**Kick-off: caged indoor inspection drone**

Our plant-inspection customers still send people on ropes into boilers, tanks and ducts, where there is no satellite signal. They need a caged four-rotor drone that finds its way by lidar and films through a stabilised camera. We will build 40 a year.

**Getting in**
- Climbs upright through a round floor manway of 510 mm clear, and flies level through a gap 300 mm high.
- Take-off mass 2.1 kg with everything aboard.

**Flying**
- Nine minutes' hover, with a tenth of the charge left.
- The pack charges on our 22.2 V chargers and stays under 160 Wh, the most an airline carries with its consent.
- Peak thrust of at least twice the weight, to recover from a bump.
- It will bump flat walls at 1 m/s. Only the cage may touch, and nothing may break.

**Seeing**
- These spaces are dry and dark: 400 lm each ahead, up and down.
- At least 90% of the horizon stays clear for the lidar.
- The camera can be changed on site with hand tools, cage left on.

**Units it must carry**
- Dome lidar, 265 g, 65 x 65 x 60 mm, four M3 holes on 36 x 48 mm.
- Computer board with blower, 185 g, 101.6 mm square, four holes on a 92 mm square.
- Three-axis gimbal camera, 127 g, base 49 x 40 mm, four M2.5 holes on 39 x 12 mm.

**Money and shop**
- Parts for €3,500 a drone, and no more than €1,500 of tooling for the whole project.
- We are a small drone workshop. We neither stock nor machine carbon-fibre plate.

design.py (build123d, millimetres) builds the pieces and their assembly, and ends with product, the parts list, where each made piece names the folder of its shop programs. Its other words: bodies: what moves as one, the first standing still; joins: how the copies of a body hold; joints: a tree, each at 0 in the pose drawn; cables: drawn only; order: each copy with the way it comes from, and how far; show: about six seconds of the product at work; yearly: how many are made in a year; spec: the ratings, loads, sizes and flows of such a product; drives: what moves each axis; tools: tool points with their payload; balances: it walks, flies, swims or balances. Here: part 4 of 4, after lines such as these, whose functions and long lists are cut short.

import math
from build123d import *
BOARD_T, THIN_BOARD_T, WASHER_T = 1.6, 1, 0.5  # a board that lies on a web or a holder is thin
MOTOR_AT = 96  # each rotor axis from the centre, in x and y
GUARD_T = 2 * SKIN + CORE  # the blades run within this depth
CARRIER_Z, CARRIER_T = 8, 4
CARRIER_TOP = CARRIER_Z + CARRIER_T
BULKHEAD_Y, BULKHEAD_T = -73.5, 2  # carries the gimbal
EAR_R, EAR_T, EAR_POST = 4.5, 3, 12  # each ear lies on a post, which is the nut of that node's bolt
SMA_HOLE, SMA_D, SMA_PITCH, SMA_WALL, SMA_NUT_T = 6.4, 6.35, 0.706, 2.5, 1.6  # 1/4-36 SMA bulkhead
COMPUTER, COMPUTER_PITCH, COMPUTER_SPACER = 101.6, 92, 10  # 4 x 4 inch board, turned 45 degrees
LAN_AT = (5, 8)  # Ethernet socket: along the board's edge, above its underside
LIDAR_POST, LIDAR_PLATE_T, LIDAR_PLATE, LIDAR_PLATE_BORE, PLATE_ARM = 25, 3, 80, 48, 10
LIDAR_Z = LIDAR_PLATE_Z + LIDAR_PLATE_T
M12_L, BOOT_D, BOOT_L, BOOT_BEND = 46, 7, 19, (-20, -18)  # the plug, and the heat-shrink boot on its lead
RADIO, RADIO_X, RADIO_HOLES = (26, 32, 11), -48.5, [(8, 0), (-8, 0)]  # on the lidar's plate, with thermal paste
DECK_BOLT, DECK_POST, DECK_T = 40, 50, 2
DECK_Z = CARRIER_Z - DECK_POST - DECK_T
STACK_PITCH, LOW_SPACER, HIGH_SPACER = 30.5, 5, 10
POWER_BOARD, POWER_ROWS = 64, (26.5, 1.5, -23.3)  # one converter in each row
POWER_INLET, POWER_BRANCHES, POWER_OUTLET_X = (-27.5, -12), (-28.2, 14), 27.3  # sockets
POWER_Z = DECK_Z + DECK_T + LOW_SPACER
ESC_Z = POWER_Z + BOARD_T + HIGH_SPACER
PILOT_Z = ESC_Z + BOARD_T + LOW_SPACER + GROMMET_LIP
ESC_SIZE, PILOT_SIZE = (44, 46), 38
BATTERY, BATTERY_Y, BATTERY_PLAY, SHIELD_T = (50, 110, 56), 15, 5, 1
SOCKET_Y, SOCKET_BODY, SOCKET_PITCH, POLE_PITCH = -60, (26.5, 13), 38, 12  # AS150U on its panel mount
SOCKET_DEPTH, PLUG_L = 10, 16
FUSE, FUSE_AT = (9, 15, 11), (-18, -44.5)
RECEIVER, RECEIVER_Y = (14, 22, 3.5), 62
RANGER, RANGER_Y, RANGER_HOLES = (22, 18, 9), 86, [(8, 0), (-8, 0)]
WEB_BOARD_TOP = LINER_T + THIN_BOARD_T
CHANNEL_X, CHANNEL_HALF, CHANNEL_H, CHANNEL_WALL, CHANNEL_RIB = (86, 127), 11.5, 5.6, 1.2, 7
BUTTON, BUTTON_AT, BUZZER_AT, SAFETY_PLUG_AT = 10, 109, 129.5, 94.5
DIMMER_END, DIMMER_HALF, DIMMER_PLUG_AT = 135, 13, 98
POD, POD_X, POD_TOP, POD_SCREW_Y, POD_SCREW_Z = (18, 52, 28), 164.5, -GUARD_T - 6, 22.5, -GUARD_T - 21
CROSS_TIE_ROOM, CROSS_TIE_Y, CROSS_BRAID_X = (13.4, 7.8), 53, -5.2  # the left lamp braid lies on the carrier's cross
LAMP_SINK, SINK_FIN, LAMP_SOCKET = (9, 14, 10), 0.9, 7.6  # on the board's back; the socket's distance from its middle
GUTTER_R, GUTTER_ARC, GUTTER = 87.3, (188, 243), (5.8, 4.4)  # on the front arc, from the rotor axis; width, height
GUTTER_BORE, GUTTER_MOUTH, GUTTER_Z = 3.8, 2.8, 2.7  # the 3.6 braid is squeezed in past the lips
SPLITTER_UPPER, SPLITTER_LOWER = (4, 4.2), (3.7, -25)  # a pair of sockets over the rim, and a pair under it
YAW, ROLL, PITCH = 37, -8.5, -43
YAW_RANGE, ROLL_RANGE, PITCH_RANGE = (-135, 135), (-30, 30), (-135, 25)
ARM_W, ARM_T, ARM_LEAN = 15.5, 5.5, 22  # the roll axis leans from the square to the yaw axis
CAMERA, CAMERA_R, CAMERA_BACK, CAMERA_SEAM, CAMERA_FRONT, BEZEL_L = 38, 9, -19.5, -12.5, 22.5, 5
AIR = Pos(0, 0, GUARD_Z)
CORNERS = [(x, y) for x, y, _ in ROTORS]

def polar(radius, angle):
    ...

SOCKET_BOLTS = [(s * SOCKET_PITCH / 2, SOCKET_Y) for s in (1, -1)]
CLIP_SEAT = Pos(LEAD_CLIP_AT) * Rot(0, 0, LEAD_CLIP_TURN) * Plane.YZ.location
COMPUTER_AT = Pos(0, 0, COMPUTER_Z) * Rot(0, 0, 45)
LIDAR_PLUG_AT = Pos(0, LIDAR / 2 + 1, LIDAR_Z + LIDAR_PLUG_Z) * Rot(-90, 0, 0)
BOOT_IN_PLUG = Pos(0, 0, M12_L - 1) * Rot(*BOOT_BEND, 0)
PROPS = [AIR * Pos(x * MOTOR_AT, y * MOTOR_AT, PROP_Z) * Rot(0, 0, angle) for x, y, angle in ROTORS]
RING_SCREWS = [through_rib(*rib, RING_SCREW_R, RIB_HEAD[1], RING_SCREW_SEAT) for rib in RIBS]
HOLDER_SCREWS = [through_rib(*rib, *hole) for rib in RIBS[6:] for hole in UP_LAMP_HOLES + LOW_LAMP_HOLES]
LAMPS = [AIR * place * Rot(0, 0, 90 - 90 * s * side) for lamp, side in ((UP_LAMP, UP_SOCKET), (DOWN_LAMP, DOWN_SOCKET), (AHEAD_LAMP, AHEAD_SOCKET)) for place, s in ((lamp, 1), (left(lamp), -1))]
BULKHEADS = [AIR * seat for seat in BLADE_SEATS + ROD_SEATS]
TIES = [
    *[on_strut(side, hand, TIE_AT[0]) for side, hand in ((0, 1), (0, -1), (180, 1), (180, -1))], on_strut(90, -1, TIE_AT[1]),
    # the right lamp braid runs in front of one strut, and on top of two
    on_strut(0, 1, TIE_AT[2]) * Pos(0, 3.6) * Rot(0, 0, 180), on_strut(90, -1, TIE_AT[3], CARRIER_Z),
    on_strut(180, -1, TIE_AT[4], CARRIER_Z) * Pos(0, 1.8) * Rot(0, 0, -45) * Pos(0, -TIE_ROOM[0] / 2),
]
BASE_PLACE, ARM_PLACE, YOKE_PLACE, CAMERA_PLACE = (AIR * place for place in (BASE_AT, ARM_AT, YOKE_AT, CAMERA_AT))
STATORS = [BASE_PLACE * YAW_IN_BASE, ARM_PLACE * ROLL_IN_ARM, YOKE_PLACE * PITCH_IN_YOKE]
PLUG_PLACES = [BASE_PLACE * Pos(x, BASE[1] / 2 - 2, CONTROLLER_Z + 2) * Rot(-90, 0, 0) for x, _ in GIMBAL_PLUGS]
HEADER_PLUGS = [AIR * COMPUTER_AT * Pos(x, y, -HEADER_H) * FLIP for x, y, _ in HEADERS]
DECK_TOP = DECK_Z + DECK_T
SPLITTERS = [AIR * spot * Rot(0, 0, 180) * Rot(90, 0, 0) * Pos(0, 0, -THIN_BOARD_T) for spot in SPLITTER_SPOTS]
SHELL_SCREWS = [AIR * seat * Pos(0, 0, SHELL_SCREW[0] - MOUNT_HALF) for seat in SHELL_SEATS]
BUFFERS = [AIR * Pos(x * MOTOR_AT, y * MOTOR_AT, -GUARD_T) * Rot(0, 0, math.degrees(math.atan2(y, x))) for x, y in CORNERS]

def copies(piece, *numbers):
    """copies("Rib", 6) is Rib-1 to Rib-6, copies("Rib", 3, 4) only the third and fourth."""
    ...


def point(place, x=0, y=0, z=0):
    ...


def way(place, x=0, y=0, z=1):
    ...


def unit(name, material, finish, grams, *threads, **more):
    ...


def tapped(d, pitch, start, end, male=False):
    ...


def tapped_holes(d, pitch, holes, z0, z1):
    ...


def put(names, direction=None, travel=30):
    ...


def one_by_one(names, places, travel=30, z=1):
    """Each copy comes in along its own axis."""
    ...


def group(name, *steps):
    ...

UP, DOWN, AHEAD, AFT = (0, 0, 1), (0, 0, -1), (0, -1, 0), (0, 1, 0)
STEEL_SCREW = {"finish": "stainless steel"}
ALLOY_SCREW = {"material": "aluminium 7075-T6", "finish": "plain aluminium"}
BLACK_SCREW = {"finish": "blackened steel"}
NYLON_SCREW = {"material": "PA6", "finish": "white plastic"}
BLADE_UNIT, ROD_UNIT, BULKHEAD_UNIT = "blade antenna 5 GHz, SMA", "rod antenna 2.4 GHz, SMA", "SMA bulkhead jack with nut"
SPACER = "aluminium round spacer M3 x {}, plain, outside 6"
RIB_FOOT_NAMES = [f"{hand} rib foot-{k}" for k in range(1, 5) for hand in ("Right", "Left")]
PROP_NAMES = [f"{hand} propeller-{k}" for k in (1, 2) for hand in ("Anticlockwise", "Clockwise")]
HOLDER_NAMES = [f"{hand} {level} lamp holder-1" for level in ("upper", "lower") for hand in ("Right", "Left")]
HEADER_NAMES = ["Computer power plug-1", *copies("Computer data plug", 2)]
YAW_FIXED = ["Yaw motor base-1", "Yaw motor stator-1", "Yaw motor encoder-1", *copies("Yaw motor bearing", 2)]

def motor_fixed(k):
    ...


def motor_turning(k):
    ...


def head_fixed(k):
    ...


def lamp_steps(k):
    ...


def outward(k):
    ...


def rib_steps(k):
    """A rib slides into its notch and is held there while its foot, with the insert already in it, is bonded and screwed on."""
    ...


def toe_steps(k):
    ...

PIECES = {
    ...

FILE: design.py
    "Battery plug": unit("AS150U anti-spark plug, 150 A", "PA6", "black plastic", 14),
    "Battery socket": unit("AS150U socket on its panel mount, 150 A", "PA6", "black plastic", 17, *tapped_holes(2.5, 0.45, [(x, 0) for x, _ in SOCKET_BOLTS], 0, -5)),
    "Supply fuse": unit("in-line holder with low-profile blade fuse, 7.5 A, 58 V, breaks 1000 A", "PA6", "black plastic", 3),
    "Battery strap": unit("hook-and-loop battery strap 16 x 300", "fabric", "black fabric", 3.5),
    "Antenna bulkhead": unit(BULKHEAD_UNIT, "brass", "gold", 2.4, tapped(SMA_D, SMA_PITCH, (0, 0, -SMA_WALL), (0, 0, 7), male=True)),
    "Bulkhead nut": unit("SMA nut 1/4-36", "brass", "gold", 0.3, tapped(SMA_D, SMA_PITCH, (0, 0, 0), (0, 0, SMA_NUT_T))),
    "Blade antenna base": unit(BLADE_UNIT, "ABS", "#3a383e plastic", 4, tapped(SMA_D, SMA_PITCH, (0, 0, SMA_NUT_T), (0, 0, 7.5))),
    "Blade antenna": unit(BLADE_UNIT, "ABS", "#3a383e plastic", 7),
    "Rod antenna base": unit(ROD_UNIT, "ABS", "#55535a plastic", 3, tapped(SMA_D, SMA_PITCH, (0, 0, SMA_NUT_T), (0, 0, 7.5))),
    "Rod antenna": unit(ROD_UNIT, "ABS", "#55535a plastic", 4),
    "Safety button": unit("surface-mount tactile switch 10 x 10, 24 V 50 mA", "PPS", "#ece8e0 plastic", 0.6),
    "Lamp heat sink": unit("finned heat sink 9 x 14 x 10 with insulating thermal tape", "aluminium", "black anodised", 1.7),
    **{name: unit("cable tie 2.5 x 100, nylon, 80 N", "pa66", "black plastic", 0.3, flexible=True) for name in ("Cable tie", "Cross tie")},
    "Core sleeve": unit("aluminium round spacer M3 x 18, plain, outside 4.5", "aluminium", "plain aluminium", 0.38),
    "Web insert": unit("aluminium round spacer M3 x 21, threaded, outside 6", "aluminium", "copper", 1.27, tapped(3, 0.5, (0, 0, 0), (0, 0, GUARD_T))),
    "Carrier spacer": unit(SPACER.format(CARRIER_Z), "aluminium", "black anodised", 0.44),
    "Computer spacer": unit(SPACER.format(COMPUTER_SPACER), "aluminium", "plain aluminium", 0.55),
    "Low spacer": unit(SPACER.format(LOW_SPACER), "aluminium", "plain aluminium", 0.27),
    "High spacer": unit(SPACER.format(HIGH_SPACER), "aluminium", "plain aluminium", 0.55),
    "Stack standoff": unit("hexagon standoff M3 x 5, female-female, aluminium", "aluminium", "plain aluminium", 0.26, tapped(3, 0.5, (0, 0, 0), (0, 0, LOW_SPACER))),
    "Lidar standoff": unit("knurled round standoff M3 x 25, outside 5, female-female, aluminium", "aluminium", "black anodised", 1, tapped(3, 0.5, (0, 0, 0), (0, 0, LIDAR_POST))),
    "Ear standoff": unit("hexagon standoff M3 x 12, female-female, aluminium", "aluminium", "plain aluminium", 0.63, tapped(3, 0.5, (0, 0, 0), (0, 0, EAR_POST))),
    "Deck standoff": unit("knurled round standoff M3 x 50, outside 5, female-female, aluminium", "aluminium", "black anodised", 2, tapped(3, 0.5, (0, 0, 0), (0, 0, DECK_POST))),
    # Every metal screw in a metal thread without a lock nut takes medium thread lock. The alloy ones are tightened to 0.5 N m, and to 0.3 on nylon or in M2.5
    **{name: {"bought": "ISO4762 M3x40", **ALLOY_SCREW} for name in ("Frame bolt", "Ear bolt")},
    "Stack screw": {"bought": "ISO7380 M3x35", **ALLOY_SCREW},
    **{name: {"bought": "ISO7380 M3x12", **ALLOY_SCREW} for name in ("Foot screw", "Channel screw", "Bridge screw")},
    **{name: {"bought": "ISO7045 M3x25", **ALLOY_SCREW} for name in ("Rim screw", "Computer screw")},
    **{name: {"bought": "ISO7380 M3x8", **ALLOY_SCREW} for name in ("Plate screw", "Lidar screw", "Shell screw", "Mount screw", "Ear screw", "Deck screw", "Rib screw")},
    "Motor screw": {"bought": "ISO4762 M3x8", **BLACK_SCREW},
    "Unit screw": {"bought": "ISO4762 M2.5x6", **ALLOY_SCREW},
    "Base screw": {"bought": "ISO4762 M2.5x8", **BLACK_SCREW},
    **{name: {"bought": "ISO4762 M2.5x8", **ALLOY_SCREW} for name in ("Case screw", "Radio screw")},
    **{name: {"bought": "ISO7045 M3x10", **NYLON_SCREW} for name in ("Board screw", "Toe screw")},
    "Toe nut": {"bought": "ISO4032 M3", **NYLON_SCREW},
    "Lamp screw": {"bought": "ISO7045 M2x6", **NYLON_SCREW},
    "Lamp nut": {"bought": "ISO4032 M2", **NYLON_SCREW},
    **{name: {"bought": "ISO7089 M3", **STEEL_SCREW} for name in ("Lidar washer", "Ear washer", "Bridge washer")},
    "Ring screw": {"bought": "TAPPING 2.2x13", **BLACK_SCREW},
    "Holder screw": {"bought": "TAPPING 2.2x9.5", **BLACK_SCREW},
    **{name: {"bought": "ISO10511 M3", **ALLOY_SCREW} for name in ("Frame nut", "Stack nut")},
    "Propeller nut": {"bought": "ISO7040 M5", **ALLOY_SCREW},
    **{name: {"bought": "INSERT M3x4"} for name in ("Shell insert", "Mount insert", "Bracket insert", "Rib insert", "Toe insert")},
}

YAW_AXIS, ROLL_AXIS, PITCH_AXIS = way(BASE_PLACE), way(YOKE_PLACE, 0, 1, 0), way(YOKE_PLACE, 1, 0, 0)
GIMBAL_BODIES = {
    "gimbal arm": ["Gimbal arm-1", "Yaw motor rotor-1", *head_fixed(1), *copies("Gimbal screw", 4, 9), "Hub cap-1"],
    "gimbal yoke": ["Gimbal yoke-1", "Idle arm-1", "Idle arm screw-1", "Idle bearing outer-1", "Head motor rotor-1", *head_fixed(2), *copies("Gimbal screw", 10, 15), *copies("Hub cap", 2, 3)],
    "camera": ["Camera shell-1", "Camera back-1", "Camera bezel-1", "Camera module-1", "Camera window-1", *copies("Camera screw", 2), "Pivot pin-1", "Idle bearing inner-1", "Head motor rotor-2", *copies("Gimbal screw", 16, 18)],
}
GIMBAL_NAMES = ["Gimbal base-1", "Gimbal lid-1", "Gimbal controller-1", *YAW_FIXED, *copies("Gimbal screw", 3), *[name for body in GIMBAL_BODIES.values() for name in body]]
ORDER = [
    put("Guard skin-1"), put("Guard core-1", UP), put(copies("Core sleeve", 14), UP), put("Guard skin-2", UP), put(copies("Web insert", 3), UP),
    *[put(name, way(place, 1, 0, 0), 15) for name, place in zip(copies("Corner buffer", 4), BUFFERS)],
    group("safety", put("Safety board-1"), put("Safety button-1", UP)), group("dimmer", put("Dimmer board-1"), put("Tail light board-1", UP)),
    put(copies("Board liner", 2), UP), put("@safety", UP), put("@dimmer", UP), put(copies("Board screw", 2), UP), put(copies("Carrier spacer", 8), UP),
    group(
        "lidar", put("Lidar plate-1"), put(["Lidar housing-1", "Lidar window-1"], UP), put(copies("Lidar washer", 4), DOWN), put(copies("Lidar screw", 4), DOWN),
        put("Data radio-1", UP, 50), put(copies("Radio screw", 2), DOWN),
    ),
    group("bridge", put("Antenna bridge-1"), *one_by_one(copies("Antenna bulkhead", 2), BULKHEADS, 12, -1), *one_by_one(copies("Bulkhead nut", 2), BULKHEADS)),
    group(
        "carrier", put("Motor carrier-1"), put(copies("Deck standoff", 4), DOWN), put(copies("Deck screw", 4), UP),
        put(copies("Computer screw", 4), DOWN), put(copies("Computer spacer", 4), UP), put(["Computer board-1", "Computer sockets-1", "Computer cooler-1"], UP),
        put(HEADER_NAMES, DOWN), put(copies("Lidar standoff", 4), UP), put("@lidar", UP), put(copies("Plate screw", 3), UP, 70),
        put("@bridge", UP, 70), put("Bridge washer-1", UP, 70), put("Bridge screw-1", UP, 70), put("Network plug-1", way(COMPUTER_AT, 0, 1, 0), 40),
    ),
    put("@carrier", UP, 70), put(copies("Frame bolt", 6), UP, 110), put(copies("Frame nut", 6), DOWN), put("Lidar plug-1", AFT, 40),
    put(copies("Ear washer", 2), DOWN), put(copies("Ear bolt", 2), DOWN, 50), put(copies("Ear standoff", 2), UP, 110),
    *[put(motor_fixed(k) + motor_turning(k), DOWN, 40) for k in range(1, 5)], put(copies("Motor screw", 16), UP),
    group(
        "deck", put("Centre deck-1"), put(copies("Stack screw", 4), DOWN, 40), put(copies("Low spacer", 4), UP, 40), put("Power board-1", UP, 40),
        put(copies("High spacer", 4), UP), put(["Speed controller-1", "Supply capacitor-1"], UP), put(copies("Stack standoff", 4), UP),
        put(["Flight controller-1", *copies("Controller grommet", 4), *copies("Grommet sleeve", 4)], UP), put(copies("Stack nut", 4), UP),
        put(["Control receiver-1", "Supply fuse-1"], UP), put(["Rangefinder-1", "Battery socket-1"], DOWN), put(copies("Unit screw", 2) + copies("Case screw", 2), UP, 40),
    ),
    put("@deck", DOWN, 50), put("Battery tray-1", DOWN), put(copies("Deck screw", 5, 8), DOWN), put(copies("Anti-slip pad", 2), DOWN),
    {"put": copies("Cross tie", 2), "in_place": "tied"},
    put("Body shell-1", UP, 120), put(copies("Ear washer", 3, 4), UP, 90), put(copies("Ear screw", 2), UP, 90),
    group(
        "pod", put("Pod bracket-1"), put(copies("Bracket insert", 2), UP), put(["Ethernet switch-1", "Switch data plug-1", "Switch power plug-1"], (-1, 0, 0)),
        put(copies("Case screw", 3, 4), (1, 0, 0)),
    ),
    group(
        "antenna mount", put("Antenna bracket-1"), put(copies("Bracket insert", 3, 4), UP), *one_by_one(copies("Antenna bulkhead", 3, 4), BULKHEADS[2:], 15, -1),
        *one_by_one(copies("Bulkhead nut", 3, 4), BULKHEADS[2:]),
    ),
    put("@pod", DOWN), put("@antenna mount", DOWN), put(copies("Rim screw", 4), UP),
    put("Lead channel-1", DOWN, 50), {"put": ["Lead channel-2"], "path": [[0, 0, -8], [0, 14, 0], [0, 0, -45]]}, put(copies("Channel screw", 2), DOWN),
    *[put(name, DOWN, 40) for name in PROP_NAMES], put(copies("Propeller nut", 4), DOWN),
    *[put([f"Blade antenna base-{k}", f"Blade antenna-{k}"], way(BULKHEADS[k - 1])) for k in (1, 2)],
    *[put([f"Rod antenna base-{k}", f"Rod antenna-{k}"], way(BULKHEADS[k + 1]), 12) for k in (1, 2)],
    *rib_steps(0), {"put": ["Lower ring-1"], "path": [[-10 * v for v in outward(0)], [0, 0, -30]]}, *[step for k in (4, 2, 6, 1, 5, 3, 7) for step in rib_steps(k)],
    put("Top ring-1", UP), *one_by_one(copies("Ring screw", 8), RING_SCREWS),
    *[step for k in range(1, 9) for step in toe_steps(k)], put(copies("Landing foot", 8), DOWN), put(copies("Foot screw", 8), DOWN),
    *[group(f"lamp {k}", put(HOLDER_NAMES[k - 1]), *lamp_steps(k), *(lamp_steps(k + 2) if k > 2 else [])) for k in range(1, 5)],
    *[put(f"@lamp {k}", way(HOLDER_SCREWS[4 * ((k - 1) % 2)], z=-1), 40) for k in range(1, 5)], *one_by_one(copies("Holder screw", 8), HOLDER_SCREWS),
    *one_by_one(copies("Lamp splitter", 2), SPLITTERS, 15, -1), put(copies("Lead gutter", 2), UP, 10), {"put": copies("Cable tie", len(TIES)), "in_place": "tied"},
    # the dampers are pulled through the bare plate, and then through the mount; all this slides into the nose of the finished drone
    group(
        "gimbal", put("Damper plate-1"), put(copies("Gimbal damper", 4), AFT), put(copies("Damper pin", 4), AHEAD), put(GIMBAL_NAMES, AHEAD),
        put(copies("Base screw", 4), AFT),
    ),
    group(
        "mount", put("Gimbal mount-1"), put(copies("Mount insert", 2), DOWN), *one_by_one(copies("Shell insert", 2), SHELL_SCREWS),
        put("@gimbal", AHEAD), put(copies("Damper lock ring", 4), AFT, 15),
    ),
    put("@mount", AHEAD, 160), put(copies("Mount screw", 2), DOWN, 70), *one_by_one(copies("Shell screw", 2), SHELL_SCREWS), put(["Gimbal data plug-1", "Gimbal power plug-1"], UP, 15),
    group("pack", put("Battery-1"), put("Battery shield-1", DOWN)), put("@pack", DOWN, 100), {"put": copies("Battery strap", 2), "in_place": "tied"}, put("Battery plug-1", DOWN, 100),
]


# Harness. The small plugs on the boards' sockets are left off, and a braid or bundle is one cable
BEND = 3.3  # radius of each bend, in cable diameters
BRAID, JACKET, RED, GREY = "#3b393f fabric", "black rubber", "#c8463c rubber", "grey rubber"


def on(body, place, *corners):
    return [(body, (place * Pos(corner)).position) for corner in corners]


def air(*corners):
    return on("frame", AIR, *corners)


def mirrored(corners, x=1, y=1):
    return [(body, Vector(x * at.X, y * at.Y, at.Z)) for body, at in corners]


def lead(d, finish, corners, slack=False):
    """A cable along straight runs between rounded corners; a slack one takes half of each run for its bends."""
    runs = [b[1] - a[1] for a, b in zip(corners, corners[1:])]
    through = [(*corners[0], runs[0])]
    for (body, at), before, after in zip(corners[1:], runs, runs[1:]):
        half = math.radians(before.get_angle(after)) / 2
        reach = max(d / 2, BEND * d * math.tan(half), slack * 0.45 * min(before.length, after.length))
        before, after = before.normalized(), after.normalized()
        if half < 0.01:
            through.append((body, at, after))
            continue
        crown = [(body, at + (after - before).normalized() * reach * math.tan(half / 2), before + after)] * (half > 0.4)
        through += [(body, at - before * reach, before), *crown, (body, at + after * reach, after)]
    through.append((*corners[-1], runs[-1]))
    return {"d": d, "finish": finish, "through": [[body, [round(v, 2) for v in at], [round(v, 4) for v in heading.normalized()]] for body, at, heading in through]}


SOCKET_H = 3.6  # mouth of a JST GH socket above its board
SIDE_MOUTH, SIDE_H = 2.4, 2.2  # of a side-entry one: from its middle, and above its board
POWER_TOP, ESC_TOP, PILOT_PORT = POWER_Z + BOARD_T, ESC_Z + BOARD_T, PILOT_Z + BOARD_T + 1.5
WEB_SOCKET_Z, UNDER_WEB, OVER_CROSS = WEB_BOARD_TOP + SOCKET_H, -GUARD_T - 2.5, CARRIER_TOP + 2.3
UNDER_STRUT, ON_CARRIER = CARRIER_Z - 2.1, CARRIER_TOP + 1.9
RADIO_PORT, RECEIVER_PORT = LIDAR_Z + 5, DECK_TOP + 2
POD_SOCKET = (POD_X + 4, POD_TOP + 2.5)
PLUS, MINUS = -1, 1  # sides of the battery's poles


def branch(k, z, pin=0):
    """Up from the k-th fused pair of the power board: gimbal, switch, radio, lidar."""
    return air(*[(POWER_BRANCHES[0], POWER_BRANCHES[1] + 2.5 * (k - 1.5) + 0.65 * pin, height) for height in (POWER_TOP + SOCKET_H, z)])


def header(k, drop, pin=0):
    """Down from a plug under the computer."""
    return on("frame", HEADER_PLUGS[k], (pin, 0, 3.5), (pin, 0, 3.5 + drop))


def inlet(s, z):
    """Down into a pole of the power board's inlet."""
    return air(*[(POWER_INLET[0], POWER_INLET[1] + 2.5 * s, height) for height in (z, POWER_TOP + 10)])

def battery_leads(s, finish):
    x, pad_z = s * POLE_PITCH / 2, ESC_TOP - 0.7
    return [
        lead(5.2, finish, air((x, BATTERY_Y - BATTERY[1] / 2, -98), (x, SOCKET_Y, -98), (x, SOCKET_Y, DECK_Z - SOCKET_DEPTH - PLUG_L))),
        lead(5.2, finish, air((x, SOCKET_Y, DECK_TOP), (x, SOCKET_Y, pad_z), (16 * s, -ESC_SIZE[1] / 2, pad_z))),
        lead(1.8, finish, air(*[(POWER_OUTLET_X, POWER_ROWS[0] - 1.55 + 1.25 * s, z) for z in (POWER_TOP + 7, -12)]) + header(0, 8, 1.25 * s)[::-1]),
    ]


def lamp_socket(k, reach):
    """Into the socket on a right-hand lamp's back."""
    return on("frame", LAMPS[k], (LAMP_SOCKET, 0, -reach), (LAMP_SOCKET, 0, -SOCKET_H))


def splitter_socket(socket, side, reach):
    """Out of a socket of the right splitter; side is 1 for the one nearer the rib."""
    x, y = -side * socket[0], socket[1]
    return on("frame", SPLITTERS[0], *[(x - side * out, y, THIN_BOARD_T + SIDE_H) if y > 0 else (x, y - out, THIN_BOARD_T + SIDE_H) for out in (SIDE_MOUTH, SIDE_MOUTH + reach)])


def radio_port(y):
    """Out of the radio's outer end, and down between the computer and the shell."""
    return air((RADIO_X - RADIO[0] / 2, y, RADIO_PORT), (-67, y, RADIO_PORT), (-67, y, 3.5))


MOTOR_EXIT = air((MOTOR_AT - 6.8, 6.8 - MOTOR_AT, UNDER_STRUT), (78.5, -78.5, UNDER_STRUT))
MOTOR_RUN = MOTOR_EXIT + air((38, -76, UNDER_STRUT), (28, -59, 3.5), (19.5, -45.5, 2.6), (18.5, -36, 1.5), (21.5, -24, -7), (21.5, -17, ESC_TOP))
SIDE_MOTOR_RUN = MOTOR_EXIT + air((77, -46.5, UNDER_STRUT), (57.5, -36.5, 3), (31.5, -31, 3), (21, -23, -8), (21.5, -17, ESC_TOP))
FRONT_ARC = air(*[(MOTOR_AT + x, y - MOTOR_AT, GUTTER_Z) for x, y in (polar(GUTTER_R, angle) for angle in range(GUTTER_ARC[0], GUTTER_ARC[1] + 1, 5))]) + splitter_socket(SPLITTER_UPPER, -1, 3)[::-1]
UP_LAMP_LOOP = splitter_socket(SPLITTER_UPPER, 1, 7) + air((107, -170, 17)) + lamp_socket(0, 20)
AHEAD_LAMP_LOOP = splitter_socket(SPLITTER_LOWER, -1, 9) + on("frame", AIR * CLIP_SEAT, (0, 0, -6), (0, 0, 6)) + lamp_socket(4, 21)
DOWN_LAMP_LOOP = splitter_socket(SPLITTER_LOWER, 1, 12) + lamp_socket(2, 15)
LAN_PLUG = AIR * COMPUTER_AT * Pos(LAN_AT[0], COMPUTER / 2 + 13, LAN_AT[1])


def dimmer_socket(x, z):
    return air((x, DIMMER_PLUG_AT, WEB_SOCKET_Z), (x, DIMMER_PLUG_AT, z))


def gimbal_plug(k, along, x):
    """Up from a gimbal plug, over the base and through the bulkhead."""
    start = on("frame", PLUG_PLACES[k], (along, 0, 3.5), (along, 0, 9.5))
    return start + air((x, -84, 71), (x, BULKHEAD_Y + 3.3, 70))


def to_pod(y, *loops):
    """Under the right web; the loops' heights count from the switch's top."""
    return air((52, y, UNDER_WEB), (146, y, UNDER_WEB), *[(x, y, POD_TOP + z) for x, y, z in loops])


def from_receiver(x, *loop):
    """Up from the control receiver and aft through the rear lead channel."""
    y = RECEIVER_Y + RECEIVER[1] / 2
    return air((x, y, RECEIVER_PORT), (x, y + 4, RECEIVER_PORT), (x, CHANNEL_X[0] - 4, UNDER_WEB), *loop)


def to_bulkhead(k, reach=7):
    return on("frame", BULKHEADS[k], (0, 0, -SMA_WALL - 7 - reach), (0, 0, -SMA_WALL - 7))


CABLES = [
    *battery_leads(PLUS, RED), *battery_leads(MINUS, JACKET),
    # the power board's pair, through the fuse beside the battery socket
    lead(1.8, RED, air((-11, SOCKET_Y - 1, DECK_TOP), (-11, SOCKET_Y - 1, DECK_TOP + 6.5), (FUSE_AT[0] + 1, FUSE_AT[1] - FUSE[1] / 2, DECK_TOP + 6.5))),
    lead(1.8, RED, air((FUSE_AT[0] - 2, FUSE_AT[1] + 4, DECK_TOP + FUSE[2]), (FUSE_AT[0] - 2, FUSE_AT[1] + 4, -25), (-27.5, -27, -19)) + inlet(PLUS, -19)),
    lead(1.8, JACKET, air((11, SOCKET_Y, DECK_TOP), (11, SOCKET_Y, -33), (7, -35, -32.5), (-12, -34.5, -32.5), (-31, -31, -27), (-32, -20, -17)) + inlet(MINUS, -16)),
    lead(4, BRAID, SIDE_MOTOR_RUN), *[lead(4, BRAID, mirrored(MOTOR_RUN, x, -y)) for x, y in CORNERS[1:]],
    # lidar: Ethernet to the computer, and on from the plug's breakout to the power board
    lead(5.5, BRAID, on("frame", AIR * LIDAR_PLUG_AT * BOOT_IN_PLUG, (0, 0, BOOT_L), (0, 0, BOOT_L + 15)) + air((-36, 101, 36), (-46, 74, 31)) + on("frame", LAN_PLUG, (4, 6, 0))),
    lead(4, BRAID, on("frame", LAN_PLUG, (-7, 4, 0)) + air((-57, 38.5, 25), (-64, 29, 4), (-47, 18, 3.5)) + branch(3, 3, 1)[::-1]),
    # flight controller
    lead(1.6, RED, air((POWER_OUTLET_X, POWER_ROWS[2] - 1, POWER_TOP + SOCKET_H), (POWER_OUTLET_X, POWER_ROWS[2] - 1, -18), (6, -29, PILOT_PORT), (6, -18, PILOT_PORT))),
    lead(1.1, GREY, air((0, 21, ESC_TOP + 1.5), (0, 27, ESC_TOP + 1.5), (0, 27, PILOT_PORT), (0, 18, PILOT_PORT))),
    lead(2, JACKET, air((-PILOT_SIZE / 2, 0, PILOT_PORT), (-26, -1, PILOT_PORT), (-28, -20, -4)) + header(1, 12)[::-1]),
    lead(1.4, JACKET, air((4, 18, PILOT_PORT), (6, 36, -17), (5, 45, RECEIVER_PORT), (5, RECEIVER_Y - RECEIVER[1] / 2, RECEIVER_PORT))),
    lead(1.4, JACKET, air((-4, 18, PILOT_PORT), (-8, 36, -19), (-16, 50, -31), (-16, 74, -35), (-18, RANGER_Y, DECK_Z - 5), (-RANGER[0] / 2, RANGER_Y, DECK_Z - 5))),
    *[lead(1.6, JACKET, air((SAFETY_PLUG_AT, y, WEB_SOCKET_Z), (SAFETY_PLUG_AT, y, 18), (77, y - 6.5, 17), (60, y - 9, 15), (44, y - 12, 13), (34, y - 10, PILOT_PORT), (18, y - 4, PILOT_PORT))) for y in (0.9, -0.9)],
    # lamps
    lead(2.2, RED, air(*[(POWER_OUTLET_X, POWER_ROWS[1] - 1, z) for z in (POWER_TOP + SOCKET_H, -6)], (12, 30, -2), (10, 50, OVER_CROSS), (7, 72, 14.5)) + dimmer_socket(6, 13)[::-1]),
    lead(1.4, JACKET, air((-8, 18, PILOT_PORT), (-11, 32, -8), (-11.5, 50, OVER_CROSS + 3), (-10.5, 62, OVER_CROSS + 4), (-6.5, 75, 22), (-8, 88, 18)) + dimmer_socket(-5, 18)[::-1]),
    lead(3.6, BRAID, dimmer_socket(2, 22) + air(
        (20.5, 80, ON_CARRIER), (36, 55, 16), (87.5, 2, 23.5), (75, -18, 14.5), (74.5, -34, 12), (76, -71, 8.5), (56, -80.5, 5), (24.5, -83, 6.5), (9, -98.5, 3),
    ) + FRONT_ARC),
    lead(3.6, BRAID, dimmer_socket(-1.8, 24) + air((CROSS_BRAID_X, 68, ON_CARRIER), (CROSS_BRAID_X, -87, ON_CARRIER), (-8, -101.5, 3.5)) + mirrored(FRONT_ARC, -1)),
    *[lead(d, BRAID, mirrored(loop, s)) for s in (1, -1) for d, loop in ((3.4, UP_LAMP_LOOP), (2.6, AHEAD_LAMP_LOOP), (2.6, DOWN_LAMP_LOOP))],
    # gimbal: supply, commands and video
    *[lead(1.3, finish, gimbal_plug(1, 1.5 * s, x) + air((x, -69.5, 17), (x + 3, -58, 15.5), (x + 4, -52, 3), (x + 2, -28, 4), (x - 28, 2, 4 + s)) + branch(0, 1 + s, s)[::-1]) for finish, s, x in ((RED, PLUS, 6), (GREY, MINUS, 7.6))],
    lead(1.3, JACKET, gimbal_plug(0, -3, -8) + air((-12, -70, 16), (-12, -46, OVER_CROSS), (-9, -33, PILOT_PORT), (-6, -18, PILOT_PORT))),
    *[
        lead(1.3, finish, gimbal_plug(0, along, x) + air((x - 1, -72.4, 40 + along), (x + 20, -72.4, 24), (x + 21, -60, 16), (x + 42, -24, 14), (x + 48, y - 5, -4)) + to_pod(y, *loops, (POD_SOCKET[0], loops[-1][1], POD_SOCKET[1] - POD_TOP)))
        for finish, along, x, y, loops in (
            (JACKET, -1, -6.5, -8.5, ((158, -6, 8), (157, 14, 12), (171, 22, 13), (172, -2, 12), (POD_SOCKET[0], -11, 13))),
            (RED, 1, -5, -7, ((160, -9, 10), (160, 8, 14), (168, 21, 9), (175, 4, 9), (POD_SOCKET[0], -13, 14))),
        )
    ],
    # Ethernet switch and radios
    lead(1.3, RED, header(2, 8) + air((45, 7, -14)) + to_pod(7, (158, 7, 9), (165, 18, 14), (172, 9, 15), (162, -8, 15), (POD_SOCKET[0], -16, 15), (POD_SOCKET[0], -16, POD_SOCKET[1] - POD_TOP))),
    lead(1.3, JACKET, radio_port(-10) + air((-45, -9, 2), (-10, -4, -6), (31.5, 5.5, -8.5), (44.5, 5.5, UNDER_WEB)) + to_pod(5.5, (157, 12, 5), (166, 12, 7), (157, -8, 7), (159, -20, 12), (POD_SOCKET[0], -20, 13), (POD_SOCKET[0], -20, POD_SOCKET[1] - POD_TOP))),
    lead(1.6, JACKET, branch(1, -4) + air((0, 9, -4), (34, 9, -9), (40, 9, UNDER_WEB)) + to_pod(8.7, (156, 24, 3), (158, 40, 0), (POD_X + 2.5, 44, -5), (POD_X + 2.5, POD[1] / 2 + 5, -5))),
    lead(1.6, RED, radio_port(10) + air((-42, 12, 3.5)) + branch(2, -10)[::-1]),
    lead(1.3, JACKET, from_receiver(-5.5, (-5.5, 138, UNDER_WEB), (-17, 152, -31), (-13, 177, -36), (12, 178, -38)) + to_bulkhead(2), slack=True),
    lead(1.3, JACKET, from_receiver(5.5, (5.5, 140, UNDER_WEB), (24, 160, -32), (18, 178, -42), (-10, 177, -43)) + to_bulkhead(3), slack=True),
    *[lead(1.3, GREY, air(*[(RADIO_X + 5 * s, y, RADIO_PORT) for y in (RADIO[1] / 2, 24)], (-36 + 2 * s, 34 - 2 * s, 43), (-18, 38 - 3 * s, 43)) + to_bulkhead(k, 8)) for k, s in enumerate((1, -1))],
]


product = {
    "name": "Caged indoor inspection drone (quadcopter)",
    "yearly": 40,
    "pieces": PIECES,
    "bodies": {
        "frame": ["Guard skin-1"],
        **{f"rotor {k}": [*motor_turning(k), PROP_NAMES[k - 1], f"Propeller nut-{k}"] for k in range(1, 5)},
        **GIMBAL_BODIES,
    },
    "joins": [
        *[["Guard core-1", name, "glue"] for name in copies("Guard skin", 2) + copies("Core sleeve", 14)],
        *[[name, layer, "glue"] for name in copies("Web insert", 3) + copies("Lamp splitter", 2) + copies("Corner buffer", 4) for layer in ("Guard core-1", *copies("Guard skin", 2))],
        *[[name, "Guard skin-2", "glue"] for name in copies("Lead gutter", 2)],
        *[[name, "Guard skin-1", "glue"] for name in RIB_FOOT_NAMES],
        ["Tail light board-1", "Dimmer board-1", "solder"], ["Safety button-1", "Safety board-1", "solder"], ["Computer sockets-1", "Computer board-1", "solder"],
        # each antenna swivels on a riveted friction knuckle, and stands here as it is set
        *[[f"Rod antenna-{k}", f"Rod antenna base-{k}", "press"] for k in (1, 2)],
        # the knurled inserts are melted in
        *[[name, "Gimbal mount-1", "press"] for name in copies("Shell insert", 2) + copies("Mount insert", 2)],
        *[[name, bracket, "press"] for name, bracket in zip(copies("Bracket insert", 4), ["Pod bracket-1"] * 2 + ["Antenna bracket-1"] * 2)],
        *[[name, foot, "press"] for name, foot in zip(copies("Rib insert", 8), RIB_FOOT_NAMES)],
        *[[f"Toe insert-{k}", f"Toe block-{k}", "press"] for k in range(1, 9)],
        *[[name, plate, "snap"] for name in copies("Gimbal damper", 4) for plate in ("Gimbal mount-1", "Damper plate-1")],
        *[[f"Damper pin-{k}", f"Damper lock ring-{k}", "snap"] for k in range(1, 5)], ["Network plug-1", "Computer sockets-1", "snap"],
        # the JST plugs latch, and the battery plug holds by its sprung contacts; all come out by hand
        *[[name, "Computer board-1", "press"] for name in HEADER_NAMES],
        ["Gimbal data plug-1", "Gimbal controller-1", "press"], ["Gimbal power plug-1", "Gimbal controller-1", "press"], ["Battery plug-1", "Battery socket-1", "press"],
        # these stick by adhesive tape, and peel off for service
        *[[f"Lamp heat sink-{k}", f"Lamp board-{k}", "glue"] for k in range(1, 7)], ["Battery shield-1", "Battery-1", "glue"], ["Supply fuse-1", "Centre deck-1", "glue"],
        *[[name, "Battery tray-1", "glue"] for name in copies("Anti-slip pad", 2)], ["Control receiver-1", "Centre deck-1", "glue"],
        # the straps close by hook and loop, and the cable ties by their ratchet
        *[[name, held, "tie"] for name in copies("Battery strap", 2) for held in ("Battery shield-1", "Centre deck-1")],
        *[[name, "Motor carrier-1", "tie"] for name in copies("Cable tie", len(TIES)) + copies("Cross tie", 2)],
    ],
    "joints": [
        *[{"name": f"rotor {k}", "type": "hinge", "on": "frame", "moves": f"rotor {k}", "at": point(PROPS[k - 1]), "axis": list(UP)} for k in range(1, 5)],
        {"name": "gimbal yaw", "type": "hinge", "on": "frame", "moves": "gimbal arm", "at": point(STATORS[0]), "axis": YAW_AXIS, "range": [end - YAW for end in YAW_RANGE]},
        {"name": "gimbal roll", "type": "hinge", "on": "gimbal arm", "moves": "gimbal yoke", "at": point(STATORS[1]), "axis": ROLL_AXIS, "range": [end - ROLL for end in ROLL_RANGE]},
        {"name": "gimbal pitch", "type": "hinge", "on": "gimbal yoke", "moves": "camera", "at": point(STATORS[2]), "axis": PITCH_AXIS, "range": [end - PITCH for end in PITCH_RANGE]},
    ],
    "drives": [
        *[{"joint": f"rotor {k}", "by": [f"Motor stator-{k}", f"Motor bell-{k}"], "rated": 0.12, "peak": 0.25, "speed": 24000 * 6} for k in range(1, 5)],
        # direct drives of under 1 W each, and 3 W at their peak; the balanced head's weight asks 0.002 N m at most
        {"joint": "gimbal yaw", "by": ["Yaw motor stator-1", "Yaw motor rotor-1"], "rated": 0.01, "peak": 0.02, "speed": 100},
        {"joint": "gimbal roll", "by": ["Head motor stator-1", "Head motor rotor-1"], "rated": 0.005, "peak": 0.01, "speed": 100},
        {"joint": "gimbal pitch", "by": ["Head motor stator-2", "Head motor rotor-2"], "rated": 0.005, "peak": 0.01, "speed": 100},
    ],
    # the gimbal carries its own camera and nothing more
    "tools": [{"on": "Camera window-1", "at": point(CAMERA_PLACE, z=CAMERA_FRONT - BEZEL_L + 3.2), "payload_kg": 0}],
    "balances": True,  # it flies
    # Rails
    #   22.2 V, 32 A in hover and 136 A at the motors' peak torque: battery (78 A, 162 A in bursts), AS150U, 10 AWG pair to the speed controller
    #   22.2 V, 2.7 A in flight and 3.5 A at most: 18 AWG pair to the power board, fused at 7.5 A beside the battery socket
    #   22.2 V, fused at 1 A each: power board J5 (eight ways), one pair each to gimbal (0.6 A peak, on contacts of 1 A), Ethernet switch (0.05 A), data radio (0.2 A) and lidar (0.3 A)
    #   12 V, 2.1 of 3 A: power board U1, J2 (JST XH, 3 A), to the computer and its blower
    #   10.4 V, 1.1 of 3 A, fused at 2 A: power board U2, two pairs of J3 (five ways), to the dimmer board, which fuses each side's lamps at 1 A
    #   5 V, 0.7 of 3 A: power board U3, J4 (six-way Pixhawk power port), to the flight controller, which feeds receiver, rangefinder and safety board
    # Drives, sensors and stops
    #   rotors 1 to 4: one 55 A channel of the speed controller each, three 18 AWG phases in a braid; no encoder, braked electrically;
    #     commands and current reading on the short lead from the flight controller
    #   gimbal yaw, roll and pitch, their encoders and the camera: the unit's own controller and harness; two Ethernet pairs on to the switch
    #   lidar: computer's Ethernet socket, braided M12 lead, with its supply through the network plug's breakout
    #   flight controller: computer's USB header; Ethernet switch: computer's second Ethernet header, data radio and gimbal
    #   rangefinder, receiver and gimbal commands: a serial port of the flight controller each
    #   safety button, its lamp and the buzzer: flight controller's ten-way Pixhawk port; until it is pressed no signal reaches the speed controller,
    #     the receiver's kill switch takes the signals away again, and the battery plug isolates the pack
    #   six lamps and the tail light: dimmer board Q1 and Q2, on two outputs of the flight controller; one braid and splitter board to each side.
    #     A lamp loses 1.5 W and rises 35 K in the rotors' draught; while they stand, the controller holds it to a third and 25 K
    #   antennas: coaxial leads from the control receiver to the rods, and from the data radio to the blades.
    #     Radio and lidar lose 10.5 W through their plate and cases, and rise about 35 K while the rotors stand
    "cables": CABLES,
    "order": ORDER,
    "show": [
        {"light": True, "move": {"rotor 1": 720, "rotor 2": -720, "rotor 3": 720, "rotor 4": -720, "gimbal yaw": -YAW, "gimbal roll": -ROLL, "gimbal pitch": -PITCH - ARM_LEAN}, "seconds": 1.2},
        {"move": {"rotor 1": 2160, "rotor 2": -2160, "rotor 3": 2160, "rotor 4": -2160, "gimbal pitch": -70}, "seconds": 1.2, "steady": True},
        {"move": {"rotor 1": 3600, "rotor 2": -3600, "rotor 3": 3600, "rotor 4": -3600, "gimbal yaw": -120, "gimbal roll": 30}, "seconds": 1.2, "steady": True},
        {"move": {"rotor 1": 5400, "rotor 2": -5400, "rotor 3": 5400, "rotor 4": -5400, "gimbal yaw": 60, "gimbal roll": -15, "gimbal pitch": 55}, "seconds": 1.5, "steady": True},
        {"move": {"rotor 1": 6480, "rotor 2": -6480, "rotor 3": 6480, "rotor 4": -6480, "gimbal yaw": 0, "gimbal roll": 0, "gimbal pitch": 0}, "seconds": 1.2},
    ],
    "spec": {"grams": 2100, "volts": 22.2, "watts": 765, "run_hours": 0.15},
}
